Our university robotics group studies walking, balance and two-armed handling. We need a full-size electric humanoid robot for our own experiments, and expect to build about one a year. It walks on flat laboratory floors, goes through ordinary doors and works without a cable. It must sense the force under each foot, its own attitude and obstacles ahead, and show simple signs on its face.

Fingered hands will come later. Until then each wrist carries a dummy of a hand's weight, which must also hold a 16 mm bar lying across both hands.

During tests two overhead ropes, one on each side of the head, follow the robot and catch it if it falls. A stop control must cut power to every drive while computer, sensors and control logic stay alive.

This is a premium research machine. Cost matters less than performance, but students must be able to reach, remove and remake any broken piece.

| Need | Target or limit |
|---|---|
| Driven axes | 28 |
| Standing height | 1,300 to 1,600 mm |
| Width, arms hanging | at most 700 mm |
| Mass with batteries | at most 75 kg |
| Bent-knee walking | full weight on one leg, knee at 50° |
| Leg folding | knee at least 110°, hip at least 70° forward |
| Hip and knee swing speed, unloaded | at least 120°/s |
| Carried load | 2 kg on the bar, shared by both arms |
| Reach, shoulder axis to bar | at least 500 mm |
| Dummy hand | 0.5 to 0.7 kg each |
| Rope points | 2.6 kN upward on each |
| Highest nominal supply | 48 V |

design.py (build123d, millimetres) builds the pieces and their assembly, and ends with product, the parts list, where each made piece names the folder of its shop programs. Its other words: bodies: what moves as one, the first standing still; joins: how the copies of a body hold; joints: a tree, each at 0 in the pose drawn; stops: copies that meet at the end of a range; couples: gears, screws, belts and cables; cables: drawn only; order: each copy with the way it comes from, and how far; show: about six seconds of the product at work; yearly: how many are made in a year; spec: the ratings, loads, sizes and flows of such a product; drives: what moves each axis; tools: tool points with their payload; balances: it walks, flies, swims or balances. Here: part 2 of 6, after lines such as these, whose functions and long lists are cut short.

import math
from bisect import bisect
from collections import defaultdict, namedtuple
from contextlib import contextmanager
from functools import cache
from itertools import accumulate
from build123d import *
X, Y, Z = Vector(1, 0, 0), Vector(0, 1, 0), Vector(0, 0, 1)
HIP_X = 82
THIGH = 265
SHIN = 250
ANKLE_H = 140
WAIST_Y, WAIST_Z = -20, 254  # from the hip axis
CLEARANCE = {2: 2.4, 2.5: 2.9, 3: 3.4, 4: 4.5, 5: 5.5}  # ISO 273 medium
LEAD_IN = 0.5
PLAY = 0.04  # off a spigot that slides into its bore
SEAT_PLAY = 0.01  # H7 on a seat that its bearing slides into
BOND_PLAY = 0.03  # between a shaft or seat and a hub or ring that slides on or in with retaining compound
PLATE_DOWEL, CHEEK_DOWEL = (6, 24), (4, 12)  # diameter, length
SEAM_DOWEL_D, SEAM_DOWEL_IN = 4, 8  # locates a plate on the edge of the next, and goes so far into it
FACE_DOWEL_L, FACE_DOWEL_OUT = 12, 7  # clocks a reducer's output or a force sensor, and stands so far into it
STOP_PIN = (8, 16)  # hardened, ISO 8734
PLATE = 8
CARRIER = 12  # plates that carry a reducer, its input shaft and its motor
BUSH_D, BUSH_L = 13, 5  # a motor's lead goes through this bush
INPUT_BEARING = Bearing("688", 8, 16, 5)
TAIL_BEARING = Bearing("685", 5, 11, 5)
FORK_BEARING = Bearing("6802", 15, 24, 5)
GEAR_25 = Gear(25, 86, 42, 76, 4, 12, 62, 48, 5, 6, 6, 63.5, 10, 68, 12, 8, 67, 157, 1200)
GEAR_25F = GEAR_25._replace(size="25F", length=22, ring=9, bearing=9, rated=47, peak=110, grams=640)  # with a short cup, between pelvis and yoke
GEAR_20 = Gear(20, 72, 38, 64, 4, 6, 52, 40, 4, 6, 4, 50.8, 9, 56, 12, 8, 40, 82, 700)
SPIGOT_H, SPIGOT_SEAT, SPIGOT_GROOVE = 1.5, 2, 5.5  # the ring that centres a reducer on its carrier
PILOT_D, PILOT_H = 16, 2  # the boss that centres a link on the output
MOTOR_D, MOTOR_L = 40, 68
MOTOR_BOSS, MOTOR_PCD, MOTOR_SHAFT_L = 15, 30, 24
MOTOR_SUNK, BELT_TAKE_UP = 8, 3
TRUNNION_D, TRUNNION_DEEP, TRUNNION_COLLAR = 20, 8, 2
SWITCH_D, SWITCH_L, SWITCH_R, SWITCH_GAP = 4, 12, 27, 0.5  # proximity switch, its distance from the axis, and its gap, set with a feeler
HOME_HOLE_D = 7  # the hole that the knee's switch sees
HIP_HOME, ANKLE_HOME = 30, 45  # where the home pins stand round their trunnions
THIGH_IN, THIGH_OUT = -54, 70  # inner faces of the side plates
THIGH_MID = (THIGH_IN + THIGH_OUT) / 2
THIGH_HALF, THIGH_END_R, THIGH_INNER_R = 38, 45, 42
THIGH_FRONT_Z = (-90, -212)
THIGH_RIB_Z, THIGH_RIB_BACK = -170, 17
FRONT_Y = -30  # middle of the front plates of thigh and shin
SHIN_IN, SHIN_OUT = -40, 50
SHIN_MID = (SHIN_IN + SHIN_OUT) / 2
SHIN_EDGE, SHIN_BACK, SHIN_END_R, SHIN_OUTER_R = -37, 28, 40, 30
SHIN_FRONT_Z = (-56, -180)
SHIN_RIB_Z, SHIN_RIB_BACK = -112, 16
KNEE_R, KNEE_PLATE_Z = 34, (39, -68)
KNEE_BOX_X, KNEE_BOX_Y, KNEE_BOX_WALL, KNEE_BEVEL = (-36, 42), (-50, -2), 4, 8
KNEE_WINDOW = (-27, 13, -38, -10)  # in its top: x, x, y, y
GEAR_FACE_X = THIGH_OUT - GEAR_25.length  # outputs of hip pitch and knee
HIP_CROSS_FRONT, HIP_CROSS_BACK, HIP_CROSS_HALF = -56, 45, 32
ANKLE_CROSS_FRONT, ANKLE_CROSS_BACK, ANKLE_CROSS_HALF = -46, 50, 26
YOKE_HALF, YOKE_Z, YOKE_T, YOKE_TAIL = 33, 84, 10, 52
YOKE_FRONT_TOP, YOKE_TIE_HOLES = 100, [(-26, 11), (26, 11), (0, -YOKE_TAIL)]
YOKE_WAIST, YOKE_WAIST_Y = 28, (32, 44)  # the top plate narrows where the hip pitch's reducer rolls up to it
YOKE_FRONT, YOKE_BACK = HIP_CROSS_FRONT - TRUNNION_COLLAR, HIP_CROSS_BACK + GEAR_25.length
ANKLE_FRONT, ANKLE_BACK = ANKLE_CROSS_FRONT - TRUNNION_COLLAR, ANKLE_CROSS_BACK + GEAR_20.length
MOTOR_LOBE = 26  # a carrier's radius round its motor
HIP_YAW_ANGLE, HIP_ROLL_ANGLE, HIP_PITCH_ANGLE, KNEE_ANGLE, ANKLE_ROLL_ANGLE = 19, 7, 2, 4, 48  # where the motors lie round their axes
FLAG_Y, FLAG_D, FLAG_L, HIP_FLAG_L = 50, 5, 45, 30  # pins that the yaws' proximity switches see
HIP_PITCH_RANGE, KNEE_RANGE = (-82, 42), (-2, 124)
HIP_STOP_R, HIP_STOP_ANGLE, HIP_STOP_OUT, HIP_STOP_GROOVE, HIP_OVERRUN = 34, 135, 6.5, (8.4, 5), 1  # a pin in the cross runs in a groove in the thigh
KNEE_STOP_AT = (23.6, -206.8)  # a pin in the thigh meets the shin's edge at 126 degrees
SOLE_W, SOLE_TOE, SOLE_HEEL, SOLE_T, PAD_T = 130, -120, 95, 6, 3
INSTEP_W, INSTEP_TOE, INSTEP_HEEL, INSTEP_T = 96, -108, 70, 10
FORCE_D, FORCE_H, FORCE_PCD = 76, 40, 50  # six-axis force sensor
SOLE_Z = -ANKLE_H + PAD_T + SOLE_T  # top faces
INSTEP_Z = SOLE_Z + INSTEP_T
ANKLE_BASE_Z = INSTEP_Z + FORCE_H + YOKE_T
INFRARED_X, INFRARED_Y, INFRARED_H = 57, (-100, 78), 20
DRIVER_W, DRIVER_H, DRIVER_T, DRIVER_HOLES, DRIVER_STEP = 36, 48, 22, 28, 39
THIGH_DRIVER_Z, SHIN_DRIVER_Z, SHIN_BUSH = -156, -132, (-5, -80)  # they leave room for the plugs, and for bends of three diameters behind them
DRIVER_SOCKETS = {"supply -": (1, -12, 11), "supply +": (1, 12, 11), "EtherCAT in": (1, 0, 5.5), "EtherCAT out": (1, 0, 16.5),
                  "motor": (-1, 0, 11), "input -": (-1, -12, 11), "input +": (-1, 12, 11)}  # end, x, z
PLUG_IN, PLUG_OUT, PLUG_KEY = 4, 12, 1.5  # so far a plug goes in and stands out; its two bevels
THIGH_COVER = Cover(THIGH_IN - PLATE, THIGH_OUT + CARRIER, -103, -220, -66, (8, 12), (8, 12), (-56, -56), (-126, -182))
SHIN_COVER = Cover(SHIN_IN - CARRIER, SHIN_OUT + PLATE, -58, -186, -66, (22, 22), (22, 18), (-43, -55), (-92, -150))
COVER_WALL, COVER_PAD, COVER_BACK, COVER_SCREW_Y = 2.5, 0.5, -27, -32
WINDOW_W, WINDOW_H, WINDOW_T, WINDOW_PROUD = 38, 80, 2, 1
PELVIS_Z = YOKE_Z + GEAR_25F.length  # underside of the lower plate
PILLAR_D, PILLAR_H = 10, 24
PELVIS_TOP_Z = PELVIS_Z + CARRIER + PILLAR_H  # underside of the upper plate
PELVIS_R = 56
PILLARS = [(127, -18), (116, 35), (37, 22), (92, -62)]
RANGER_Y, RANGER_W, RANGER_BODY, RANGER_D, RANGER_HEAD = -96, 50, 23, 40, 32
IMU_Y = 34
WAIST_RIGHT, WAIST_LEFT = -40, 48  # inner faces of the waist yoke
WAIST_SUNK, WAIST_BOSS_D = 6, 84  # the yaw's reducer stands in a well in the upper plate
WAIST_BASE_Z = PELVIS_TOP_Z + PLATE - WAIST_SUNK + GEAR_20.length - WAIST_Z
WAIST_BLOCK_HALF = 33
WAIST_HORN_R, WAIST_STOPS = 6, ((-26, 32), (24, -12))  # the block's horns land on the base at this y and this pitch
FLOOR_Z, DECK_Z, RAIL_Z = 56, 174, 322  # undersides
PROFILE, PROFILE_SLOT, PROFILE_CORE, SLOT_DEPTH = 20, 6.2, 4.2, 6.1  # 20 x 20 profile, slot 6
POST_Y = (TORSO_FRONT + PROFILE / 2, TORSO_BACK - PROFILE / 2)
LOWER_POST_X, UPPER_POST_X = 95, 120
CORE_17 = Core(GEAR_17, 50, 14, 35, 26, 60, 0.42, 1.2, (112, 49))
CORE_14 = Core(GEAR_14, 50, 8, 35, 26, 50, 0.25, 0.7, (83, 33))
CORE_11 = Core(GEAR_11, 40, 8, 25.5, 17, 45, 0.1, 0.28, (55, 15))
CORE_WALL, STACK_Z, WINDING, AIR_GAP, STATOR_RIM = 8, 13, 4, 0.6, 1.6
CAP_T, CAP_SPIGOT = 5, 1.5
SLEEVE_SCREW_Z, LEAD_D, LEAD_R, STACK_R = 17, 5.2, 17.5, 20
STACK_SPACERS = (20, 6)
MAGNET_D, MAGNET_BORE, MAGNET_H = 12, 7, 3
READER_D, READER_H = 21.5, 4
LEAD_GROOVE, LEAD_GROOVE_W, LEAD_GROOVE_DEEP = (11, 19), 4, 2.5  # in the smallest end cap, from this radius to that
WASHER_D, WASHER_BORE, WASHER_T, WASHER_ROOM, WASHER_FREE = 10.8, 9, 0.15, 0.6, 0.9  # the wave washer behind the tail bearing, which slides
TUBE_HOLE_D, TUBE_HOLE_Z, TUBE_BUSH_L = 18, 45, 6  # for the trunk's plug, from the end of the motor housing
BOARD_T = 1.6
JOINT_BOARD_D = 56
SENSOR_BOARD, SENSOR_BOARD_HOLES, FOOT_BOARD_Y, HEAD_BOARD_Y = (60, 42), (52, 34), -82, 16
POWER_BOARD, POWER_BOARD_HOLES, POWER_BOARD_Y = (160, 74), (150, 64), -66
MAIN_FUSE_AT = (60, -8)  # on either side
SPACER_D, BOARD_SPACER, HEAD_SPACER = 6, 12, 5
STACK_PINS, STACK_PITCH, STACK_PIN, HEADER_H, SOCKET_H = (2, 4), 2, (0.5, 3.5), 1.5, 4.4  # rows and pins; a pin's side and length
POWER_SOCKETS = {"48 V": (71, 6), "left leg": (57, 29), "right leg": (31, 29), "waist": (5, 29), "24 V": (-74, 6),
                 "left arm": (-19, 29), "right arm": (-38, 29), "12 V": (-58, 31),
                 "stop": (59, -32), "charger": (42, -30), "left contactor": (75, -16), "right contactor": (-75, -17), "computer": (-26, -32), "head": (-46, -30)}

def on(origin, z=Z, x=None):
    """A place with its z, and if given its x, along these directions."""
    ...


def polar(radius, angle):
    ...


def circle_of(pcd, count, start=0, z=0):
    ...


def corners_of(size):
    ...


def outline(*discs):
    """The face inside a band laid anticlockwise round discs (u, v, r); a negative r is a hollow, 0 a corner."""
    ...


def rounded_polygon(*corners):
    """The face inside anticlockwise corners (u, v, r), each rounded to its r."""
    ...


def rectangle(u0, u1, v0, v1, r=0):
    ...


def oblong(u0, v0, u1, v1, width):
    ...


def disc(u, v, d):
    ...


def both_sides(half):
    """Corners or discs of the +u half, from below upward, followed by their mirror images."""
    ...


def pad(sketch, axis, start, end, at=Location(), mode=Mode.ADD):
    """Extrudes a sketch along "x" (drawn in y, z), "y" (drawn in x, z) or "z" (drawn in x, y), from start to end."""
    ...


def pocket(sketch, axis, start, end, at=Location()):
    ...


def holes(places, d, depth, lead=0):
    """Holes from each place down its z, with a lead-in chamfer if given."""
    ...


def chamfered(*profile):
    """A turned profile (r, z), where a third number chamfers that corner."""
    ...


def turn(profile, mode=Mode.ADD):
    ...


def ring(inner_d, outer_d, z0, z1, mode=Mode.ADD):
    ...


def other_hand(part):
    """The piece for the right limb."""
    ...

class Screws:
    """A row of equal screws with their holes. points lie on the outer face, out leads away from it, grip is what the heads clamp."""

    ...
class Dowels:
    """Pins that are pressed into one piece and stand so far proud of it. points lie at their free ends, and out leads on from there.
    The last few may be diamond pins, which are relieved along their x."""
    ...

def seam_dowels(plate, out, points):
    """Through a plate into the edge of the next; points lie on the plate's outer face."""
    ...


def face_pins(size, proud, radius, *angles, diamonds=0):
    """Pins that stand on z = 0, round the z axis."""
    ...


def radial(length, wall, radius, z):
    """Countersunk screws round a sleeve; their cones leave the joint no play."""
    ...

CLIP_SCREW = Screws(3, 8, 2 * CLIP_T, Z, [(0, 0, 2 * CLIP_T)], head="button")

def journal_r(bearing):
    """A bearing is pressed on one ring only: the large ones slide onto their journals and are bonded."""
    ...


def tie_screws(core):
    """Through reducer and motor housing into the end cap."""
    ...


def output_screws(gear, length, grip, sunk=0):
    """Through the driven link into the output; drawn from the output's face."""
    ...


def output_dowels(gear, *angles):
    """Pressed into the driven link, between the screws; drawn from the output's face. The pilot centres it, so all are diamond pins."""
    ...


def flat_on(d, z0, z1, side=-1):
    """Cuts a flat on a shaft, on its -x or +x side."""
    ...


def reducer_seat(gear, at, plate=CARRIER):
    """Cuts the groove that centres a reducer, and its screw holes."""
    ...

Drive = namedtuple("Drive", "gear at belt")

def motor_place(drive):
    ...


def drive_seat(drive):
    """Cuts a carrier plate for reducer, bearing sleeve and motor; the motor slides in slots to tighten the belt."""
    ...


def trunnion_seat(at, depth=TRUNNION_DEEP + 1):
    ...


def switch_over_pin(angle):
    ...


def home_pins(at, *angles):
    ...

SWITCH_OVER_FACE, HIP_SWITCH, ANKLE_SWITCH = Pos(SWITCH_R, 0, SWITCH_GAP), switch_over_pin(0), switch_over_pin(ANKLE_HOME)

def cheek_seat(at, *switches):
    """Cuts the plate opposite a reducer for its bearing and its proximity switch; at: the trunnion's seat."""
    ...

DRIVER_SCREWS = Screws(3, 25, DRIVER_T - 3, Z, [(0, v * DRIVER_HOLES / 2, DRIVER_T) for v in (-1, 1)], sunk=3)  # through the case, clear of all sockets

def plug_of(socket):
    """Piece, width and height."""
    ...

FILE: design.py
def plug_at(socket):
    """The floor of a driver's socket; z leads out of it, and y away from the driver's base."""
    end, u, v = DRIVER_SOCKETS[socket]
    return on((u, end * (DRIVER_H / 2 - PLUG_IN), v), Y * end, X * -end)


def plug_section(socket):
    """Two bevelled corners let the plug in one way up only."""
    u, v = [size / 2 for size in plug_of(socket)[1:]]
    return rounded_polygon(*both_sides([(u, -v, 0), (u, v - PLUG_KEY, 0), (u - PLUG_KEY, v, 0)]))


def make_driver_plug(socket):
    with BuildPart() as shell:
        pad(plug_section(socket), "z", 0, PLUG_IN + PLUG_OUT)
        chamfer(shell.edges().filter_by(Plane.XY), LEAD_IN)
    return shell.part


def make_leg_driver():
    """Stands on z = 0. In its +y end: two supply sockets in parallel (48 V, 12 V, CAN) and EtherCAT in and out; in its -y end: the motor
    and two switch inputs. Each kind has a key of its own."""
    with BuildPart() as case:
        pad(rectangle(-DRIVER_W / 2, DRIVER_W / 2, -DRIVER_H / 2, DRIVER_H / 2, 2), "z", 0, DRIVER_T)
        DRIVER_SCREWS.clear()
        for socket in DRIVER_SOCKETS:
            pocket(plug_section(socket), "z", 0, PLUG_IN, plug_at(socket))
        for u in (-14, -10, -6, 6, 10, 14):  # cooling grooves
            pocket(rectangle(u - 1, u + 1, 6 - DRIVER_H / 2, DRIVER_H / 2 - 6), "z", DRIVER_T - 1.5, DRIVER_T)
    return case.part


# ================================================================ arm cartridge: the reducer's input face lies on z = 0, the motor toward +z
def core_length(core):
    """Length of the motor housing."""
    return STACK_Z + core.stack + WINDING + 2


def lead_z(core):
    return core_length(core) - 5


def housing_profile(core):
    gear, end, bore, seat = core.gear, core_length(core), core.stator / 2 + 0.025, (INPUT_BEARING.od + BOND_PLAY) / 2
    r, lip = (gear.od - PLAY) / 2, CORE_WALL - INPUT_BEARING.width
    return chamfered((gear.spigot / 2, 0, LEAD_IN), (r, 0, 0.3), (r, end, LEAD_IN), (bore, end, LEAD_IN), (bore, STACK_Z),
                     (core.stator / 2 - STATOR_RIM, STACK_Z), (core.stator / 2 - STATOR_RIM, CORE_WALL),
                     (seat, CORE_WALL, LEAD_IN), (seat, lip), (seat - 1, lip), (seat - 1, SPIGOT_SEAT), (gear.spigot / 2, SPIGOT_SEAT))


def motor_housing(core):
    r = core.gear.od / 2
    with BuildPart() as housing:
        turn(housing_profile(core))
        tie_screws(core).clear()
        radial(8, 0, r, SLEEVE_SCREW_Z).tap(r - core.stator / 2 + 1)
        holes([on((r, 0, lead_z(core)), X)], LEAD_D, r - core.stator / 2 + 1)
    return housing.part


def cap_profile(core):
    end, r, spigot, seat = core_length(core), (core.gear.od - PLAY) / 2, core.stator / 2, (TAIL_BEARING.od + SEAT_PLAY) / 2
    inside, back, stub = end - CAP_SPIGOT, end + CAP_T, (FORK_BEARING.bore - BOND_PLAY) / 2
    floor, tip = inside + TAIL_BEARING.width + WASHER_ROOM, back + 1 + FORK_BEARING.width
    return chamfered((seat, inside, 0.3), (spigot, inside, 0.3), (spigot, end), (r, end), (r, back, LEAD_IN), (stub + 1.25, back),
                     (stub + 1.25, back + 1), (stub, back + 1), (stub, tip, LEAD_IN),
                     (seat - 1, tip, 0.3), (seat - 1, floor), (seat, floor))


def stack_screws(core):
    """Through two joint boards and their spacers into the end cap."""
    grip = sum(STACK_SPACERS) + 2 * BOARD_T
    return Screws(3, 35, grip, Z, circle_of(2 * STACK_R, 3, 60, core_length(core) + CAP_T + grip))


def stack_places(core):
    """The two joint boards lie back to back."""
    z = core_length(core) + CAP_T + STACK_SPACERS[0] + BOARD_T
    return Pos(0, 0, z) * Rot(180, 0, 0), Pos(0, 0, z + STACK_SPACERS[1])


def end_cap(core):
    """The encoder's lead crosses the winding in the cap's hole, or in the smallest cap's groove."""
    inside = core_length(core) - CAP_SPIGOT
    with BuildPart() as cap:
        turn(cap_profile(core))
        tie_screws(core).tap(CAP_T)
        if core is CORE_11:
            pocket(oblong(LEAD_GROOVE[0], 0, LEAD_GROOVE[1], 0, LEAD_GROOVE_W), "z", inside, inside + LEAD_GROOVE_DEEP)
        else:
            stack_screws(core).tap(CAP_T + CAP_SPIGOT)
            holes([Pos(LEAD_R, 0, core_length(core) + CAP_T)], BUSH_D, CAP_T + CAP_SPIGOT)
    return cap.part


def nose_z(core):
    return -core.gear.ring - 2


def rotor_shaft_profile(core):
    nose, journal, seat, tail = core.gear.shaft / 2, journal_r(INPUT_BEARING), core.rotor_bore / 2 - 0.015, journal_r(TAIL_BEARING)
    top, inside = STACK_Z + core.stack, core_length(core) - CAP_SPIGOT
    return chamfered((0, nose_z(core)), (nose, nose_z(core), 0.4), (nose, -0.5), (journal, -0.5, 0.4), (journal, CORE_WALL),
                     (journal + 1, CORE_WALL), (journal + 1, STACK_Z - 1.5), (seat + 1, STACK_Z - 1.5),
                     (seat + 1, STACK_Z), (seat, STACK_Z), (seat, top, 0.4), (MAGNET_BORE / 2 - 0.015, top), (MAGNET_BORE / 2 - 0.015, inside, 0.2),
                     (tail, inside), (tail, inside + TAIL_BEARING.width, 0.3), (0, inside + TAIL_BEARING.width))


def rotor_shaft(core):
    with BuildPart() as shaft:
        turn(rotor_shaft_profile(core))
        flat_on(core.gear.shaft, nose_z(core), -2)
    return shaft.part


def make_motor_housing_17():
    return motor_housing(CORE_17)


def make_motor_housing_14():
    return motor_housing(CORE_14)


def make_motor_housing_11():
    return motor_housing(CORE_11)


def make_end_cap_17():
    return end_cap(CORE_17)


def make_end_cap_14():
    return end_cap(CORE_14)


def make_end_cap_11():
    return end_cap(CORE_11)


def make_rotor_shaft_17():
    return rotor_shaft(CORE_17)


def make_rotor_shaft_14():
    return rotor_shaft(CORE_14)


def make_rotor_shaft_11():
    return rotor_shaft(CORE_11)


def make_stator(core):
    """Lamination stack and potted end windings."""
    top, coil, bore = STACK_Z + core.stack, core.stator / 2 - STATOR_RIM - 1, core.air / 2
    with BuildPart() as stator:
        turn(chamfered((bore + 0.5, STACK_Z - WINDING, 1), (coil, STACK_Z - WINDING, 1), (coil, STACK_Z), (core.stator / 2, STACK_Z),
                       (core.stator / 2, top), (coil, top), (coil, top + WINDING, 1),
                       (bore + 0.5, top + WINDING, 1), (bore + 0.5, top), (bore, top), (bore, STACK_Z), (bore + 0.5, STACK_Z)))
    return stator.part


def make_rotor(core):
    with BuildPart() as rotor:
        ring(core.rotor_bore, core.air - 2 * AIR_GAP, STACK_Z, STACK_Z + core.stack)
    return rotor.part


def make_encoder_ring():
    """Drawn from the end cap's inner face."""
    with BuildPart() as magnet:
        ring(MAGNET_BORE, MAGNET_D, -1 - MAGNET_H, -1)
    return magnet.part


def make_encoder_reader():
    with BuildPart() as reader:
        ring(MAGNET_D + 1, READER_D, -READER_H, 0)
    return reader.part


def make_wave_washer():
    """Three waves, at their free height; the middle of its room lies on z = 0."""
    rise = (WASHER_FREE - WASHER_T) / 2
    edges = [Edge.make_spline([(*polar(d / 2, a), rise * math.cos(math.radians(3 * a)) - WASHER_T / 2) for a in range(0, 360, 15)], periodic=True)
             for d in (WASHER_BORE, WASHER_D)]
    with BuildPart() as washer:
        add(Solid.extrude(Face.make_surface_from_curves(*edges), Z * WASHER_T))
    return washer.part


def make_joint_board():
    with BuildPart() as board:
        pad(disc(0, 0, JOINT_BOARD_D), "z", 0, BOARD_T)
        holes([Pos(*p) for p in circle_of(2 * STACK_R, 3, 60, BOARD_T)], 3.2, BOARD_T)
    return board.part


def stack_link(height):
    """The body of a board-to-board connector, on z = 0."""
    across, along = [count * STACK_PITCH / 2 for count in STACK_PINS]
    pad(rectangle(-across, across, -along, along), "z", 0, height)


def make_stack_header():
    """Like the socket, it is drawn without its solder tails"""
    side, length = STACK_PIN
    with BuildPart() as header:
        stack_link(HEADER_H)
        with Locations((0, 0, HEADER_H + length / 2)), GridLocations(STACK_PITCH, STACK_PITCH, *STACK_PINS):
            Box(side, side, length)
    return header.part


def make_stack_socket():
    side, length = STACK_PIN
    with BuildPart() as socket:
        stack_link(SOCKET_H)
        with Locations((0, 0, SOCKET_H - length / 2)), GridLocations(STACK_PITCH, STACK_PITCH, *STACK_PINS):
            Box(side, side, length, mode=Mode.SUBTRACT)
    return socket.part


def bare_board(size, spacing):
    with BuildPart() as board:
        pad(rectangle(-size[0] / 2, size[0] / 2, -size[1] / 2, size[1] / 2), "z", 0, BOARD_T)
        holes([Pos(u, v, BOARD_T) for u, v in corners_of(spacing)], 3.2, BOARD_T)
    return board.part


def make_sensor_board():
    return bare_board(SENSOR_BOARD, SENSOR_BOARD_HOLES)


def make_power_board():
    """With holes for the pegs of the 48 V socket and of the main fuses' holders."""
    (x, y), (u, v) = POWER_SOCKETS["48 V"], MAIN_FUSE_AT
    with BuildPart() as board:
        add(bare_board(POWER_BOARD, POWER_BOARD_HOLES))
        holes([Pos(x - 2.3, y + side * 8, BOARD_T) for side in (1, -1)], 3, BOARD_T)
        holes([Pos(side * u, v, BOARD_T) for side in (1, -1)], 2.4, BOARD_T)
    return board.part


def board_screws(at, spacing, spacer, length):
    """Through a board and its spacers; at lies on the face that carries them."""
    return Screws(3, length, spacer + BOARD_T, Z, [(u, v, spacer + BOARD_T) for u, v in corners_of(spacing)]).moved(at)


# ================================================================ leg: where its drives, trunnions and screws lie
HIP_YAW = Drive(GEAR_25F, on((HIP_X, 0, PELVIS_Z), Z, Vector(*polar(1, 270 - HIP_YAW_ANGLE))), 300)
HIP_ROLL = Drive(GEAR_25, on((0, YOKE_BACK, 0), Y, -Z.rotate(Axis.Y, -HIP_ROLL_ANGLE)), 282)
HIP_PITCH = Drive(GEAR_25, on((THIGH_OUT, 0, 0), X, -Z.rotate(Axis.X, -HIP_PITCH_ANGLE)), 426)
KNEE = Drive(GEAR_25, on((THIGH_OUT, 0, -THIGH), X, Z.rotate(Axis.X, KNEE_ANGLE)), 282)
ANKLE_PITCH = Drive(GEAR_20, on((SHIN_IN, 0, -SHIN), -X, Z), 300)
ANKLE_ROLL = Drive(GEAR_20, on((0, ANKLE_BACK, 0), Y, -Z.rotate(Axis.Y, -ANKLE_ROLL_ANGLE)), 270)

Output = namedtuple("Output", "at screws dowels")  # a reducer's output face on the link that it drives


def output(gear, at, length, grip, sunk=0, angles=None):
    dowels = output_dowels(gear, *angles or ((90, 270) if gear.count == 6 else (0, 180))).moved(at) if gear.dowel else None
    return Output(at, output_screws(gear, length, grip, sunk).moved(at), dowels)


def output_seat(out, through=0):
    """Cuts the holes for pilot, screws and dowels; through: a plate's thickness."""
    holes([out.at], PILOT_D, through or PILOT_H + 1, LEAD_IN)
    out.screws.clear()
    if out.dowels:
        out.dowels.seat(through)


HIP_CROSS_IN, ANKLE_CROSS_IN, ANKLE_CROSS_OUT = THIGH_IN + TRUNNION_COLLAR, SHIN_IN + GEAR_20.length, SHIN_OUT - TRUNNION_COLLAR
HIP_YAW_OUT = output(GEAR_25F, on((0, 0, YOKE_Z), Z, Y), 12, 4.5, YOKE_T - 4.5)
HIP_ROLL_OUT = output(GEAR_25, on((0, HIP_CROSS_BACK, 0), Y, Z), 25, 16, HIP_CROSS_BACK - HIP_CROSS_FRONT - 16)
HIP_PITCH_OUT = output(GEAR_25, on((GEAR_FACE_X, 0, 0), X, Y), 25, 16, GEAR_FACE_X - HIP_CROSS_IN - 16)
KNEE_OUT = output(GEAR_25, on((GEAR_FACE_X, 0, 0), X, Z), 20, CARRIER)
ANKLE_PITCH_OUT = output(GEAR_20, on((ANKLE_CROSS_IN, 0, 0), -X, Y), 16, 7, ANKLE_CROSS_OUT - ANKLE_CROSS_IN - 7, (30, 330))
ANKLE_ROLL_OUT = output(GEAR_20, on((0, ANKLE_CROSS_BACK, 0), Y, X), 16, PLATE, ANKLE_CROSS_BACK - ANKLE_CROSS_FRONT - PLATE, (30, 330))

HIP_ROLL_PIN = on((0, HIP_CROSS_FRONT, 0), -Y, -Z)
HIP_PITCH_PIN = on((HIP_CROSS_IN, 0, 0), -X, Y)
KNEE_PIN = on((SHIN_IN - CARRIER, 0, 0), -X, Y)
ANKLE_PITCH_PIN = on((ANKLE_CROSS_OUT, 0, 0), X, Z)
ANKLE_ROLL_PIN = on((0, ANKLE_CROSS_FRONT, 0), -Y, -Z)
KNEE_STOP = Dowels(STOP_PIN, STOP_PIN[1] - PLATE, X, [(THIGH_IN - PLATE + STOP_PIN[1], *KNEE_STOP_AT)])
HIP_FLAG = Dowels((FLAG_D, HIP_FLAG_L), PELVIS_Z - SWITCH_GAP - YOKE_Z, Z, [(0, FLAG_Y, PELVIS_Z - SWITCH_GAP)])


def hip_stops(*angles):
    return face_pins(STOP_PIN, HIP_STOP_OUT, HIP_STOP_R, *angles).moved(HIP_PITCH_PIN)


def plate_screws(plate, out, points):
    """M4, sunk flush, through a plate into the edge of the next."""
    return Screws(4, plate + 4, plate - 4.5, out, points, sunk=4.5)


def carrier_joint(out, middle, along):
    """Three screws between two dowels, through a carrier plate into the edge of its base."""
    return plate_screws(CARRIER, out, [Vector(middle) + along * u for u in (-13, 0, 13)]), Dowels(PLATE_DOWEL, CARRIER, out,
            [Vector(middle) + along * u for u in (-26, 26)])


THIGH_SEAMS = [*[(FRONT_Y, z) for z in (-102, THIGH_RIB_Z, -203)], *[(y, THIGH_RIB_Z) for y in (-14, 8)]]
THIGH_OUTER_SCREWS = plate_screws(CARRIER, X, [(THIGH_OUT + CARRIER, y, z) for y, z in THIGH_SEAMS])
THIGH_INNER_SCREWS = plate_screws(PLATE, -X, [(THIGH_IN - PLATE, y, z) for y, z in THIGH_SEAMS])
THIGH_OUTER_DOWELS, THIGH_INNER_DOWELS = [seam_dowels(plate, X * side, [(x + side * plate, FRONT_Y, z) for z in (-114, -192)])
                                          for plate, side, x in ((CARRIER, 1, THIGH_OUT), (PLATE, -1, THIGH_IN))]
SHIN_OUTER_DOWELS, SHIN_INNER_DOWELS = [seam_dowels(plate, X * side, [(x + side * plate, FRONT_Y, z) for z in (-80, -160)])
                                        for plate, side, x in ((PLATE, 1, SHIN_OUT), (CARRIER, -1, SHIN_IN))]
SHIN_SEAMS = [*[(FRONT_Y, z) for z in (-68, -125, -170)], *[(y, SHIN_RIB_Z) for y in (-15, 7)]]
SHIN_OUTER_SCREWS = plate_screws(PLATE, X, [(SHIN_OUT + PLATE, y, z) for y, z in SHIN_SEAMS])
SHIN_INNER_SCREWS = plate_screws(CARRIER, -X, [(SHIN_IN - CARRIER, y, z) for y, z in SHIN_SEAMS])
FRONT_FACE, FRONT_INSIDE, KNEE_CHEEK_X = FRONT_Y - PLATE / 2, FRONT_Y + PLATE / 2, GEAR_FACE_X - CARRIER / 2
KNEE_CHEEK_SCREWS = Screws(5, 12, 2.5, -Y, [(KNEE_CHEEK_X, FRONT_FACE, z) for z in (-74, -98)], sunk=PLATE - 2.5)
KNEE_PLATE_SCREWS = Screws(3, 10, 4.5, -Y, [(x, KNEE_BOX_Y[0], z) for x, z in ((KNEE_CHEEK_X, -24), (KNEE_CHEEK_X, -46), (KNEE_CHEEK_X, -62), (SHIN_IN + 16, -62))],
                           sunk=FRONT_FACE - KNEE_BOX_Y[0] - 4.5)
YOKE_FRONT_SCREWS = plate_screws(PLATE, -Y, [(x, YOKE_FRONT - PLATE, YOKE_Z - YOKE_T / 2 - 0.5) for x in (-22, 22)])
YOKE_FRONT_DOWELS = seam_dowels(PLATE, -Y, [(x, YOKE_FRONT - PLATE, YOKE_Z - YOKE_T / 2 - 0.5) for x in (-11, 11)])
YOKE_REAR_SCREWS, YOKE_DOWELS = carrier_joint(Y, (0, YOKE_BACK + CARRIER, YOKE_Z - YOKE_T / 2), X)
ANKLE_FRONT_SCREWS = plate_screws(PLATE, -Y, [(x, ANKLE_FRONT - PLATE, ANKLE_BASE_Z - YOKE_T / 2 + 0.5) for x in (-18, 0, 18)])
ANKLE_REAR_SCREWS, ANKLE_DOWELS = carrier_joint(Y, (0, ANKLE_BACK + CARRIER, ANKLE_BASE_Z - YOKE_T / 2), X)
FORCE_TOP_SCREWS = Screws(5, 12, 4.5, Z, circle_of(FORCE_PCD, 4, 45, ANKLE_BASE_Z), sunk=YOKE_T - 4.5)
FORCE_FOOT_SCREWS = Screws(5, 12, 4.5, -Z, circle_of(FORCE_PCD, 4, 45, SOLE_Z), sunk=INSTEP_T - 4.5)
FORCE_TOP_DOWELS, FORCE_FOOT_DOWELS = [face_pins((SEAM_DOWEL_D, FACE_DOWEL_L), FACE_DOWEL_OUT, FORCE_PCD / 2, 0, 180, diamonds=1).moved(on((0, 0, z), out, X))
                                       for z, out in ((INSTEP_Z + FORCE_H, -Z), (INSTEP_Z, Z))]
INSTEP_SCREWS = Screws(4, 10, 4.5, Z, [(x, y, INSTEP_Z) for x in (-39, 39) for y in (INSTEP_TOE + 9, INSTEP_HEEL - 9)], sunk=INSTEP_T - 4.5)
INFRARED_PLACES = [Pos(side * INFRARED_X, y, SOLE_Z) for side in (-1, 1) for y in INFRARED_Y]
INFRARED_SCREW = Screws(3, 25, INFRARED_H, Z, [(0, 7, INFRARED_H)])
FOOT_BOARD_AT = Pos(0, FOOT_BOARD_Y, INSTEP_Z)
FOOT_BOARD_SCREWS = board_screws(FOOT_BOARD_AT, SENSOR_BOARD_HOLES, BOARD_SPACER, 20)
THIGH_CLIP_AT = on((THIGH_OUT + CARRIER / 2, -THIGH_HALF, -80), -Y, -X)
SHIN_CABLE_AT = on((SHIN_BUSH[0], FRONT_FACE, SHIN_BUSH[1]), -Y)
THIGH_DRIVERS = [on((THIGH_MID + k * DRIVER_STEP, FRONT_FACE, THIGH_DRIVER_Z), -Y, X) for k in (-1, 0, 1)]
SHIN_DRIVERS = [on((SHIN_MID + k * DRIVER_STEP / 2, FRONT_FACE, SHIN_DRIVER_Z), -Y, X) for k in (-1, 1)]


def cover_screws(cover, side):
    face = cover.outer if side > 0 else cover.inner
    return Screws(3, 8, COVER_WALL + COVER_PAD, X * side, [(face + side * (COVER_WALL + COVER_PAD), COVER_SCREW_Y, z) for z in cover.screws], head="button")


def motor_lobe(drive, axis):
    """The disc round a drive's motor, in a carrier plate that lies across this axis."""
    x, y, z = motor_place(drive).position
    return (*{"x": (y, z), "y": (x, z), "z": (x, y)}[axis], MOTOR_LOBE)


def make_thigh_outer_plate():
    hollow = 60
    with BuildPart() as plate:
        pad(outline(*both_sides([(0, -THIGH, THIGH_END_R), (THIGH_HALF + hollow, -THIGH + 75, -hollow), (THIGH_HALF + hollow, -75, -hollow),
                                 (0, 0, THIGH_END_R)])), "x", THIGH_OUT, THIGH_OUT + CARRIER)
        pocket(rectangle(-22, 22, -52, -110, 10), "x", THIGH_OUT, THIGH_OUT + CARRIER)
        drive_seat(HIP_PITCH)
        drive_seat(KNEE)
        THIGH_OUTER_SCREWS.clear()
        THIGH_OUTER_DOWELS.clear()
        cover_screws(THIGH_COVER, 1).tap(CARRIER)
        CLIP_SCREW.moved(THIGH_CLIP_AT).tap()
    return plate.part


def hip_stop_groove():
    """The way of the cross's stop pin, seen from the trunnion's seat."""
    low, high = HIP_STOP_ANGLE + HIP_PITCH_RANGE[0] - HIP_OVERRUN, HIP_STOP_ANGLE + HIP_PITCH_RANGE[1] + HIP_OVERRUN
    way = Edge.make_three_point_arc(*[polar(HIP_STOP_R, angle) for angle in (low, (low + high) / 2, high)])
    return Face(Wire([way]).offset_2d(HIP_STOP_GROOVE[0] / 2))


def make_thigh_inner_plate():
    with BuildPart() as plate:
        pad(outline((0, 0, THIGH_INNER_R), (0, -THIGH, THIGH_HALF)), "x", THIGH_IN - PLATE, THIGH_IN)
        for back, top, bottom in ((26, -46, THIGH_RIB_Z + 13), (12, THIGH_RIB_Z - 13, -222)):
            pocket(rectangle(-20, back, top, bottom, 12), "x", THIGH_IN - PLATE + 3, THIGH_IN)
        pocket(hip_stop_groove(), "z", TRUNNION_COLLAR, TRUNNION_COLLAR + HIP_STOP_GROOVE[1], HIP_PITCH_PIN)
        KNEE_STOP.seat(PLATE)
        cheek_seat(HIP_PITCH_PIN, HIP_SWITCH)
        cheek_seat(Pos(0, 0, -THIGH) * KNEE_PIN)
        THIGH_INNER_SCREWS.clear()
        THIGH_INNER_DOWELS.clear()
        cover_screws(THIGH_COVER, -1).tap(PLATE)
    return plate.part


def make_thigh_front_plate():
    """Its top is scooped out to clear the hip."""
    top, bottom = THIGH_FRONT_Z
    with BuildPart() as plate:
        pad(rectangle(THIGH_IN, THIGH_OUT, top, bottom), "y", FRONT_FACE, FRONT_INSIDE)
        pocket(disc(THIGH_MID, top + 30, 104), "y", FRONT_FACE, FRONT_INSIDE)
        for side in (-1, 1):
            pocket(oblong(THIGH_MID + side * DRIVER_STEP / 2, -140, THIGH_MID + side * DRIVER_STEP / 2, -190, 24), "y", FRONT_FACE, FRONT_INSIDE)
        THIGH_OUTER_SCREWS.tap()
        THIGH_INNER_SCREWS.tap()
        THIGH_OUTER_DOWELS.seat()
        THIGH_INNER_DOWELS.seat()
        for place in THIGH_DRIVERS:
            DRIVER_SCREWS.moved(place).tap(PLATE)
    return plate.part


def rib(inner, outer, z, back, *screws):
    with BuildPart() as plate:
        pad(rectangle(inner, outer, FRONT_INSIDE, back), "z", z - PLATE / 2, z + PLATE / 2)
        pocket(rectangle(inner + 16, outer - 16, FRONT_INSIDE + 9, back - 9, 8), "z", z - PLATE / 2, z + PLATE / 2)
        for row in screws:
            row.tap()
    return plate.part


def make_thigh_rib():
    return rib(THIGH_IN, THIGH_OUT, THIGH_RIB_Z, THIGH_RIB_BACK, THIGH_OUTER_SCREWS, THIGH_INNER_SCREWS)


def make_shin_rib():
    return rib(SHIN_IN, SHIN_OUT, SHIN_RIB_Z, SHIN_RIB_BACK, SHIN_OUTER_SCREWS, SHIN_INNER_SCREWS)

def make_shin_inner_plate():
    with BuildPart() as plate:
        pad(outline((0, 0, KNEE_R), (SHIN_EDGE + 30, -60, 30), (0, -SHIN, SHIN_END_R), (SHIN_BACK + 80, -170, -80), (SHIN_BACK + 80, -70, -80)),
            "x", SHIN_IN - CARRIER, SHIN_IN)
        pocket(rectangle(-20, 18, -30, -98, 10), "x", SHIN_IN - CARRIER + 3, SHIN_IN)
        drive_seat(ANKLE_PITCH)
        trunnion_seat(KNEE_PIN, CARRIER)
        holes([KNEE_PIN * Pos(SWITCH_R, 0, 0)], HOME_HOLE_D, CARRIER)
        SHIN_INNER_SCREWS.clear()
        SHIN_INNER_DOWELS.clear()
        cover_screws(SHIN_COVER, -1).tap(CARRIER)
    return plate.part


def make_shin_outer_plate():
    """Narrow at the top, where the knee's motor folds in behind it."""
    with BuildPart() as plate:
        pad(outline((SHIN_EDGE + 8, -60, 8), (SHIN_EDGE + 40, -180, 40), (0, -SHIN, SHIN_OUTER_R + 3), (SHIN_RIB_BACK + 60, -110, -60), (4, -62, 10)),
            "x", SHIN_OUT, SHIN_OUT + PLATE)
        pocket(oblong(-2, -134, -2, -170, 16), "x", SHIN_OUT, SHIN_OUT + PLATE)
        cheek_seat(Pos(0, 0, -SHIN) * ANKLE_PITCH_PIN, ANKLE_SWITCH)
        SHIN_OUTER_SCREWS.clear()
        SHIN_OUTER_DOWELS.clear()
        cover_screws(SHIN_COVER, 1).tap(PLATE)
    return plate.part


def make_shin_front_plate():
    with BuildPart() as plate:
        pad(rectangle(SHIN_IN, SHIN_OUT, *SHIN_FRONT_Z), "y", FRONT_FACE, FRONT_INSIDE)
        pocket(oblong(SHIN_MID, -130, SHIN_MID, -158, 24), "y", FRONT_FACE, FRONT_INSIDE)
        holes([SHIN_CABLE_AT], TUBE_HOLE_D, PLATE)
        SHIN_OUTER_SCREWS.tap()
        SHIN_INNER_SCREWS.tap()
        SHIN_OUTER_DOWELS.seat()
        SHIN_INNER_DOWELS.seat()
        KNEE_CHEEK_SCREWS.clear()
        KNEE_PLATE_SCREWS.tap(PLATE)
        for place in SHIN_DRIVERS:
            DRIVER_SCREWS.moved(place).tap(PLATE)
    return plate.part


def make_knee_cheek():
    """Takes the knee's output down to the shin's front plate."""
    step, foot = SHIN_FRONT_Z[0] + 4, SHIN_RIB_Z + PLATE / 2
    with BuildPart() as cheek:
        pad(outline((0, 0, KNEE_R), (FRONT_FACE, step, 0), (FRONT_INSIDE - 3.5, step - 3.5, -3.5), (FRONT_INSIDE, foot, 0), (-8, foot + 5, 5)),
            "x", GEAR_FACE_X - CARRIER, GEAR_FACE_X)
        output_seat(KNEE_OUT, CARRIER)
        KNEE_CHEEK_SCREWS.tap()
        KNEE_PLATE_SCREWS.only(0, 1).tap()
    return cheek.part


def make_knee_plate():
    """A box round the front of the knee. Its front wall reaches over the reducer, and its tab goes under the shin's cover."""
    (top, bottom), (inner, outer), (front, back), wall = KNEE_PLATE_Z, KNEE_BOX_X, KNEE_BOX_Y, KNEE_BOX_WALL
    sill, tab = SHIN_FRONT_Z[0], FRONT_FACE - PLATE
    side = [(back, top), (front + KNEE_BEVEL, top), (front, top - KNEE_BEVEL), (front, sill), (tab, sill), (tab, bottom), (FRONT_FACE, bottom),
            (FRONT_FACE, sill + wall), (back, sill + wall)]
    with BuildPart() as box:
        pad(rounded_polygon(*[(y, z, 0) for y, z in side]), "x", inner, outer)
        pocket(rectangle(inner + wall, 2 * outer, 2 * bottom, top - wall, 6.5), "y", FRONT_FACE, back)
        pocket(rectangle(inner + wall, GEAR_FACE_X - CARRIER, sill + 2 * wall, top - 2 * wall, 6.5), "y", front + wall, FRONT_FACE)
        pocket(disc(0, 0, GEAR_25.od + 3), "x", GEAR_FACE_X, outer)
        pocket(rectangle(GEAR_FACE_X, outer, bottom, top), "y", FRONT_FACE, back)
        pocket(rectangle(*KNEE_WINDOW, 4), "z", top - 4 * wall, top)
        pocket(rectangle(inner + 8, outer - 12, top - 16, sill + 5, 4), "y", front, front + 1)
        KNEE_PLATE_SCREWS.clear()
    return box.part


def leg_cover(cover):
    """A bevelled box, open at the back and over the drivers' plugs, whose side walls are screwed to the side plates."""
    inner, outer = cover.inner - COVER_WALL - COVER_PAD, cover.outer + COVER_WALL + COVER_PAD
    (top_y, top_z), (bottom_y, bottom_z) = cover.top_bevel, cover.bottom_bevel

    def profile(inset):
        front, top, bottom, ease = cover.front + inset, cover.top - inset, cover.bottom + inset, 0.6 * inset
        return rounded_polygon((COVER_BACK + inset, top, 0), (front + top_y - ease, top, 2), (front, top - top_z + ease, 2),
                               (front, bottom + bottom_z - ease, 2),
                               (front + bottom_y - ease, bottom, 2), (COVER_BACK + inset, bottom, 0))

    with BuildPart() as box:
        pad(profile(0), "x", inner, outer)
        pad(rounded_polygon((inner, COVER_BACK, 0), (inner, cover.front - 0.01, 3), (outer, cover.front - 0.01, 3), (outer, COVER_BACK, 0)),
            "z", cover.bottom, cover.top, mode=Mode.INTERSECT)
        pocket(profile(COVER_WALL), "x", inner + COVER_WALL, outer - COVER_WALL)
        for lip, end in zip(cover.lips, (cover.top, cover.bottom)):
            pocket(rectangle(lip, COVER_BACK, (cover.top + cover.bottom) / 2, end), "x", inner + COVER_WALL, outer - COVER_WALL)
        for z in cover.screws:
            for start in (inner + COVER_WALL, cover.outer):
                pad(rectangle(COVER_SCREW_Y - 5, COVER_BACK, z - 5, z + 5), "x", start, start + COVER_PAD)
        cover_screws(cover, 1).clear()
        cover_screws(cover, -1).clear()
    return box.part


def window_outline(play):
    x, z, reach = (THIGH_COVER.inner + THIGH_COVER.outer) / 2, (THIGH_COVER.top + THIGH_COVER.bottom) / 2, (WINDOW_H - WINDOW_W) / 2
    return oblong(x, z - reach, x, z + reach, WINDOW_W + play)


def make_thigh_cover():
    with BuildPart() as cover:
        add(leg_cover(THIGH_COVER))
        pocket(window_outline(0.6), "y", THIGH_COVER.front, THIGH_COVER.front + WINDOW_T - WINDOW_PROUD)
        pocket(window_outline(-6), "y", THIGH_COVER.front, THIGH_COVER.front + COVER_WALL)
    return cover.part


def make_thigh_window():
    """The drivers' lamps show through it."""
    with BuildPart() as pane:
        pad(window_outline(0), "y", THIGH_COVER.front - WINDOW_PROUD, THIGH_COVER.front + WINDOW_T - WINDOW_PROUD)
    return pane.part


def make_shin_cover():
    return leg_cover(SHIN_COVER)


def make_hip_cross():
    """Carries the outputs of hip roll and hip pitch, each with a trunnion opposite. It has the pins' holes for either leg."""
    half = HIP_CROSS_HALF
    with BuildPart() as cross:
        pad(rounded_polygon((GEAR_FACE_X, HIP_CROSS_FRONT, 0), (GEAR_FACE_X, HIP_CROSS_BACK, 0), (-half, HIP_CROSS_BACK, 0),
                            (-half, half, 8), (HIP_CROSS_IN, half, 0),
                            (HIP_CROSS_IN, -half, 0), (-half, -half, 8), (-half, HIP_CROSS_FRONT, 0)), "z", -half, half)
        pocket(rectangle(-38, 0, -22, 18, 10), "z", -half, half)
        output_seat(HIP_ROLL_OUT)
        output_seat(HIP_PITCH_OUT)
        trunnion_seat(HIP_ROLL_PIN)
        trunnion_seat(HIP_PITCH_PIN)
        home_pins(HIP_PITCH_PIN, HIP_HOME, -HIP_HOME).seat()
        hip_stops(HIP_STOP_ANGLE, -HIP_STOP_ANGLE).seat()
    return cross.part


def make_ankle_cross():
    """Reaches round the ankle's pitch reducer to the roll output and the front trunnion. It has the pins' holes for either leg."""
    half, front, back = ANKLE_CROSS_HALF, ANKLE_CROSS_FRONT, ANKLE_CROSS_BACK
    with BuildPart() as cross:
        pad(rounded_polygon((half, front, 0), (half, -half, 7), (ANKLE_CROSS_OUT, -half, 0), (ANKLE_CROSS_OUT, half, 0),
                            (half, half, 7), (half, back, 0), (-half, back, 0), (-half, back - PLATE, 0),
                            (ANKLE_CROSS_IN, back - PLATE, 5), (ANKLE_CROSS_IN, front + PLATE, 5), (-half, front + PLATE, 0), (-half, front, 0)),
            "z", -half, half)
        output_seat(ANKLE_ROLL_OUT)
        output_seat(ANKLE_PITCH_OUT)
        trunnion_seat(ANKLE_ROLL_PIN, TRUNNION_DEEP + 6)
        trunnion_seat(ANKLE_PITCH_PIN)
        for at in (ANKLE_ROLL_PIN, ANKLE_PITCH_PIN):
            home_pins(at, ANKLE_HOME, 180 - ANKLE_HOME).seat()
    return cross.part


def make_yoke_top_plate():
    narrow, wide = YOKE_WAIST_Y
    with BuildPart() as plate:
        pad(rounded_polygon(*both_sides([(YOKE_HALF, YOKE_FRONT, 0), (YOKE_HALF, -wide, 6), (YOKE_WAIST, -narrow, 6),
                                         (YOKE_WAIST, narrow, 6), (YOKE_HALF, wide, 6), (YOKE_HALF, YOKE_BACK, 0)])), "z", YOKE_Z - YOKE_T, YOKE_Z)
        output_seat(HIP_YAW_OUT, YOKE_T)
        HIP_FLAG.seat(YOKE_T)
        YOKE_FRONT_SCREWS.tap()
        YOKE_FRONT_DOWELS.seat()
        YOKE_REAR_SCREWS.tap()
        YOKE_DOWELS.seat()
    return plate.part


def make_yoke_front_plate():
    with BuildPart() as plate:
        pad(outline(*both_sides([(0, -YOKE_TAIL, 7), (15, -41, -8), (3, -2, 30), (YOKE_HALF + 56, 44, -60), (YOKE_HALF - 3, YOKE_FRONT_TOP - 3, 3)])),
            "y", YOKE_FRONT - PLATE, YOKE_FRONT)
        cheek_seat(HIP_ROLL_PIN)
        holes([on((x, YOKE_FRONT, z), Y) for x, z in YOKE_TIE_HOLES], CLEARANCE[4], PLATE)  # for cable ties
        YOKE_FRONT_SCREWS.clear()
        YOKE_FRONT_DOWELS.clear()
    return plate.part


def make_yoke_rear_plate():
    with BuildPart() as plate:
        pad(outline(motor_lobe(HIP_ROLL, "y"), (0, 0, GEAR_25.od / 2 + 3), (YOKE_HALF - 3, YOKE_Z - 3, 3), (3 - YOKE_HALF, YOKE_Z - 3, 3),
                    (0, 0, GEAR_25.od / 2 + 3)), "y", YOKE_BACK, YOKE_BACK + CARRIER)
        pocket(oblong(-12, YOKE_Z - 26, 12, YOKE_Z - 26, 20), "y", YOKE_BACK, YOKE_BACK + CARRIER)
        drive_seat(HIP_ROLL)
        motor, half = motor_place(HIP_ROLL), (MOTOR_D + 1) / 2  # the lobe ends at the motor, so that the thigh swings back under it
        pocket(rectangle(-MOTOR_D, 0, -half, half), "z", -MOTOR_SUNK, 0, motor)
        pocket(rectangle(-MOTOR_D, -MOTOR_D / 2, -MOTOR_D, MOTOR_D), "z", -MOTOR_SUNK, CARRIER - MOTOR_SUNK, motor)
        YOKE_REAR_SCREWS.clear()
        YOKE_DOWELS.clear()
    return plate.part


def make_ankle_base():
    with BuildPart() as plate:
        pad(rectangle(-YOKE_HALF, YOKE_HALF, ANKLE_FRONT, ANKLE_BACK), "z", ANKLE_BASE_Z - YOKE_T, ANKLE_BASE_Z)
        pocket(rectangle(-20, 20, 42, 64, 8), "z", ANKLE_BASE_Z - YOKE_T, ANKLE_BASE_Z)
        FORCE_TOP_SCREWS.clear()
        FORCE_TOP_DOWELS.seat(YOKE_T)
        ANKLE_FRONT_SCREWS.tap()
        ANKLE_REAR_SCREWS.tap()
        ANKLE_DOWELS.seat()
    return plate.part


def make_ankle_front_plate():
    foot = ANKLE_BASE_Z - YOKE_T
    with BuildPart() as plate:
        pad(outline(*both_sides([(YOKE_HALF - 7, foot + 3, 3), (0, 0, YOKE_HALF)])), "y", ANKLE_FRONT - PLATE, ANKLE_FRONT)
        cheek_seat(ANKLE_ROLL_PIN, ANKLE_SWITCH, switch_over_pin(-ANKLE_HOME))  # for either leg
        ANKLE_FRONT_SCREWS.clear()
    return plate.part


def make_ankle_rear_plate():
    foot = ANKLE_BASE_Z - YOKE_T
    with BuildPart() as plate:
        pad(outline((3 - YOKE_HALF, foot + 3, 3), motor_lobe(ANKLE_ROLL, "y"), (0, 0, SHIN_END_R)), "y", ANKLE_BACK, ANKLE_BACK + CARRIER)
        drive_seat(ANKLE_ROLL)
        ANKLE_REAR_SCREWS.clear()
        ANKLE_DOWELS.clear()
    return plate.part


def make_force_sensor():
    r, top = FORCE_D / 2, INSTEP_Z + FORCE_H
    with BuildPart() as sensor:
        turn(chamfered((0, INSTEP_Z), (r, INSTEP_Z, 1), (r, top - 13), (r - 2, top - 13), (r - 2, top - 11), (r, top - 11), (r, top, 1), (0, top)))
        pad(disc(0, INSTEP_Z + 14, 9), "y", -r + 2, -r - 6)  # cable outlet
        FORCE_TOP_SCREWS.tap(10)
        FORCE_FOOT_SCREWS.tap(10)
        FORCE_TOP_DOWELS.clear(1)
        FORCE_FOOT_DOWELS.clear(1)
    return sensor.part


def make_instep():
    with BuildPart() as plate:
        pad(rectangle(-INSTEP_W / 2, INSTEP_W / 2, INSTEP_TOE, INSTEP_HEEL, 6), "z", SOLE_Z, INSTEP_Z)
        FORCE_FOOT_SCREWS.clear()
        FORCE_FOOT_DOWELS.seat(INSTEP_T)
        INSTEP_SCREWS.clear()
        FOOT_BOARD_SCREWS.tap(INSTEP_T)
    return plate.part


def make_sole():
    with BuildPart() as plate:
        pad(rectangle(-SOLE_W / 2, SOLE_W / 2, SOLE_TOE, SOLE_HEEL, 6), "z", SOLE_Z - SOLE_T, SOLE_Z)
        INSTEP_SCREWS.tap(SOLE_T)
        holes(INFRARED_PLACES, 7, SOLE_T)
        for place in INFRARED_PLACES:
            INFRARED_SCREW.moved(place).tap(SOLE_T)
    return plate.part


def make_sole_pad():
    with BuildPart() as rubber:
        pad(rectangle(-SOLE_W / 2, SOLE_W / 2, SOLE_TOE, SOLE_HEEL, 6), "z", -ANKLE_H, -ANKLE_H + PAD_T)
        holes([place * Pos(0, 0, -SOLE_T) for place in INFRARED_PLACES], 8, PAD_T)
    return rubber.part


def make_infrared_sensor():
    """Looks down through the sole."""
    with BuildPart() as sensor:
        pad(rectangle(-5, 5, -5, 11, 1.5), "z", 0, INFRARED_H)
        holes([Rot(180, 0, 0)], 5, 2)
        INFRARED_SCREW.clear()
    return sensor.part


def make_thigh_outer_plate_right():
    return other_hand(make_thigh_outer_plate())


def make_thigh_inner_plate_right():
    return other_hand(make_thigh_inner_plate())


def make_shin_inner_plate_right():
    return other_hand(make_shin_inner_plate())


def make_shin_outer_plate_right():
    return other_hand(make_shin_outer_plate())


def make_shin_front_plate_right():
    return other_hand(make_shin_front_plate())


def make_knee_plate_right():
    return other_hand(make_knee_plate())


def make_yoke_rear_plate_right():
    return other_hand(make_yoke_rear_plate())


def make_ankle_rear_plate_right():
    return other_hand(make_ankle_rear_plate())


# ================================================================ pelvis and waist
def reflected(at, twin=Plane.XZ):
    """The place on the other side of x = 0 for a piece that is symmetric about its plane twin."""
    def image(point):
        point = Vector(point) - twin.z_dir * (2 * (Vector(point) - twin.origin).dot(twin.z_dir))
        x, y, z = (at * Pos(point)).position
        return Vector(-x, y, z)

    origin = image((0, 0, 0))
    return on(origin, image(Z) - origin, image(X) - origin)


PELVIS_TOP = PELVIS_TOP_Z + PLATE
PILLAR_SCREWS = Screws(4, 35, PILLAR_H + 3.5, Z, [(side * x, y, PELVIS_TOP) for side in (1, -1) for x, y in PILLARS], sunk=PLATE - 3.5)
WAIST_YAW_AT = on((0, WAIST_Y, PELVIS_TOP - WAIST_SUNK), -Z, Y)
WAIST_MOTOR_AT = on((0, WAIST_Y, PELVIS_TOP_Z - WAIST_SUNK), Z, Y)
WAIST_MOTOR_SCREWS = Screws(3, 10, 4, Z, circle_of(MOTOR_PCD, 3, 0, PLATE), sunk=PLATE - 4).moved(WAIST_MOTOR_AT)
RANGER_SCREWS = Screws(3, 10, 4, Z, [(x, RANGER_Y, PELVIS_TOP) for x in (-20, 20)], sunk=PLATE - 4)
IMU_SCREWS = Screws(3, 8, 2, Z, [(x, IMU_Y, PELVIS_TOP + 2) for x in (-21, 21)])
WAIST_PITCH = Drive(GEAR_25, on((WAIST_RIGHT, 0, 0), -X, Y), 294)
WAIST_YAW_OUT = output(GEAR_20, on((0, 0, WAIST_BASE_Z), -Z, X), 12, 5.5, YOKE_T - 5.5)
WAIST_BLOCK_X = (WAIST_RIGHT + GEAR_25.length, WAIST_LEFT - TRUNNION_COLLAR)
WAIST_PITCH_OUT = output(GEAR_25, on((WAIST_BLOCK_X[0], 0, 0), -X, Y), 25, 16, WAIST_BLOCK_X[1] - WAIST_BLOCK_X[0] - 16)
WAIST_PIN = on((WAIST_BLOCK_X[1], 0, 0), X, -Z)
WAIST_RIGHT_SCREWS, WAIST_DOWELS = carrier_joint(-X, (WAIST_RIGHT - CARRIER, 0, WAIST_BASE_Z + YOKE_T / 2), Y)
WAIST_LEFT_SCREWS = plate_screws(PLATE, X, [(WAIST_LEFT + PLATE, y, WAIST_BASE_Z + YOKE_T / 2 + 0.5) for y in (-22, 22)])
WAIST_BLOCK_SCREWS = Screws(5, 16, PLATE, Z, [(x, y, FLOOR_Z + PLATE) for x in (WAIST_BLOCK_X[0] + 9, WAIST_BLOCK_X[1] - 9) for y in (-24, 24)])
WAIST_BLOCK_DOWELS = seam_dowels(PLATE, Z, [(sum(WAIST_BLOCK_X) / 2, y, FLOOR_Z + PLATE) for y in (-24, 24)])
WAIST_FLAG_X, WAIST_FLAG_OUT = WAIST_LEFT + PLATE / 2, GEAR_20.length - WAIST_SUNK - SWITCH_GAP
WAIST_FLAG = Dowels((FLAG_D, FLAG_L), WAIST_FLAG_OUT, -Z, [(WAIST_FLAG_X, 0, WAIST_BASE_Z - WAIST_FLAG_OUT)])
WAIST_SWITCH_AT = on((WAIST_FLAG_X, WAIST_Y, PELVIS_TOP), -Z)


def pelvis_outline(front):
    """Round the hips and their motors; front: the discs from the middle out to the motor."""
    return outline(*both_sides([*front, motor_lobe(HIP_YAW, "z"), (HIP_X, 0, PELVIS_R)]))


def make_pelvis_lower_plate():
    top = PELVIS_Z + CARRIER
    with BuildPart() as plate:
        pad(pelvis_outline([(0, RANGER_Y + 2, -RANGER_D / 2 - 1.5)]), "z", PELVIS_Z, top)
        for at in (HIP_YAW.at, reflected(HIP_YAW.at)):
            drive_seat(HIP_YAW._replace(at=at))
        holes([Pos(0, WAIST_Y, top)], MOTOR_D + 6, CARRIER)
        pocket(oblong(-12, 28, 12, 28, 22), "z", PELVIS_Z, top)
        holes([Pos(side * HIP_X, FLAG_Y, top) for side in (-1, 1)], SWITCH_D + 0.1, CARRIER)
        PILLAR_SCREWS.tap(CARRIER)
    return plate.part


def make_pelvis_upper_plate():
    with BuildPart() as plate:
        pad(pelvis_outline([]), "z", PELVIS_TOP_Z, PELVIS_TOP)
        pad(disc(0, WAIST_Y, WAIST_BOSS_D), "z", PELVIS_TOP_Z - WAIST_SUNK, PELVIS_TOP_Z)
        holes([Pos(0, WAIST_Y, PELVIS_TOP)], GEAR_20.od + 1, WAIST_SUNK, LEAD_IN)
        for side in (-1, 1):
            pocket(disc(side * HIP_X, 0, 52), "z", PELVIS_TOP_Z, PELVIS_TOP)
            pocket(disc(side * motor_lobe(HIP_YAW, "z")[0], motor_lobe(HIP_YAW, "z")[1], MOTOR_D), "z", PELVIS_TOP_Z, PELVIS_TOP)  # a driver reaches the motor's screws
        reducer_seat(GEAR_20, WAIST_YAW_AT, PLATE)
        holes([WAIST_MOTOR_AT * Pos(0, 0, PLATE)], MOTOR_BOSS, PLATE)
        holes([WAIST_SWITCH_AT * Pos(0, 0, PLATE)], SWITCH_D + 0.1, PLATE)
        for row in (WAIST_MOTOR_SCREWS, PILLAR_SCREWS, RANGER_SCREWS):
            row.clear()
        IMU_SCREWS.tap(PLATE)
    return plate.part


PILLAR = chamfered((CLEARANCE[4] / 2, 0), (PILLAR_D / 2, 0, 0.3), (PILLAR_D / 2, PILLAR_H, 0.3), (CLEARANCE[4] / 2, PILLAR_H))


def make_pillar():
    with BuildPart() as pillar:
        turn(PILLAR)
    return pillar.part


def make_range_finder():
    """Hangs head down between the hip motors."""
    half, neck = RANGER_W / 2, PELVIS_TOP_Z - RANGER_BODY
    with BuildPart() as scanner:
        pad(rectangle(-half, half, RANGER_Y - half, RANGER_Y + half, 3), "z", neck, PELVIS_TOP_Z)
        with Locations((0, RANGER_Y, neck)):
            Cone(RANGER_D / 2 - 3, RANGER_D / 2, RANGER_HEAD, align=(Align.CENTER, Align.CENTER, Align.MAX))
        RANGER_SCREWS.tap(8)
    return scanner.part


def make_inertial_unit():
    with BuildPart() as unit:
        pad(rectangle(-15, 15, IMU_Y - 12, IMU_Y + 12, 2), "z", PELVIS_TOP, PELVIS_TOP + 15)
        pad(oblong(-21, IMU_Y, 21, IMU_Y, 9), "z", PELVIS_TOP, PELVIS_TOP + 2)
        IMU_SCREWS.clear()
    return unit.part


def make_waist_base():
    with BuildPart() as plate:
        pad(rectangle(WAIST_RIGHT, WAIST_LEFT, -YOKE_HALF, YOKE_HALF), "z", WAIST_BASE_Z, WAIST_BASE_Z + YOKE_T)
        output_seat(WAIST_YAW_OUT, YOKE_T)
        WAIST_RIGHT_SCREWS.tap()
        WAIST_DOWELS.seat()
        WAIST_LEFT_SCREWS.tap()
    return plate.part


def make_waist_drive_plate():
    foot = WAIST_BASE_Z + 3
    with BuildPart() as plate:
        pad(outline((3 - YOKE_HALF, foot, 3), (YOKE_HALF - 3, foot, 3), motor_lobe(WAIST_PITCH, "x"), (0, 0, GEAR_25.od / 2 + 3)),
            "x", WAIST_RIGHT - CARRIER, WAIST_RIGHT)
        drive_seat(WAIST_PITCH)
        WAIST_RIGHT_SCREWS.clear()
        WAIST_DOWELS.clear()
    return plate.part


def make_waist_cheek():
    with BuildPart() as plate:
        pad(outline(*both_sides([(YOKE_HALF - 3, WAIST_BASE_Z + 3, 3), (0, 0, 30)])), "x", WAIST_LEFT, WAIST_LEFT + PLATE)
        cheek_seat(WAIST_PIN)
        WAIST_LEFT_SCREWS.clear()
        WAIST_FLAG.seat()
    return plate.part


def make_waist_block():
    """Its two horns end the waist's pitch before the hip batteries touch anything."""
    horns = [Vector(0, y, WAIST_BASE_Z + YOKE_T + WAIST_HORN_R).rotate(Axis.X, -angle) for y, angle in WAIST_STOPS]
    with BuildPart() as block:
        pad(outline(*[(horn.Y, horn.Z, WAIST_HORN_R) for horn in horns], (WAIST_BLOCK_HALF, FLOOR_Z, 0), (-WAIST_BLOCK_HALF, FLOOR_Z, 0)),
            "x", *WAIST_BLOCK_X)
        output_seat(WAIST_PITCH_OUT)
        trunnion_seat(WAIST_PIN)
        WAIST_BLOCK_SCREWS.tap()
        WAIST_BLOCK_DOWELS.seat()
    return block.part


# ================================================================ torso
FLOOR_TOP, DECK_TOP = FLOOR_Z + PLATE, DECK_Z + PLATE
LOWER_POSTS = [(side * LOWER_POST_X, y) for side in (1, -1) for y in POST_Y]
UPPER_POSTS = [(side * UPPER_POST_X, y) for side in (1, -1) for y in POST_Y]
POST_FOOT_SCREWS = Screws(5, 12, 2.5, -Z, [(x, y, FLOOR_Z) for x, y in LOWER_POSTS], sunk=PLATE - 2.5)
POST_HEAD_SCREWS = Screws(5, 16, PLATE, Z, [(x, y, DECK_TOP) for x, y in LOWER_POSTS])
UPPER_POST_SCREWS = Screws(5, 16, PLATE, -Z, [(x, y, DECK_Z) for x, y in UPPER_POSTS])
RAIL_SCREWS = Screws(5, 25, PROFILE - SLOT_DEPTH, Z, [(0, y, RAIL_Z + PROFILE) for y in POST_Y], sunk=SLOT_DEPTH)  # the heads bear on the core, not on the slot's lips
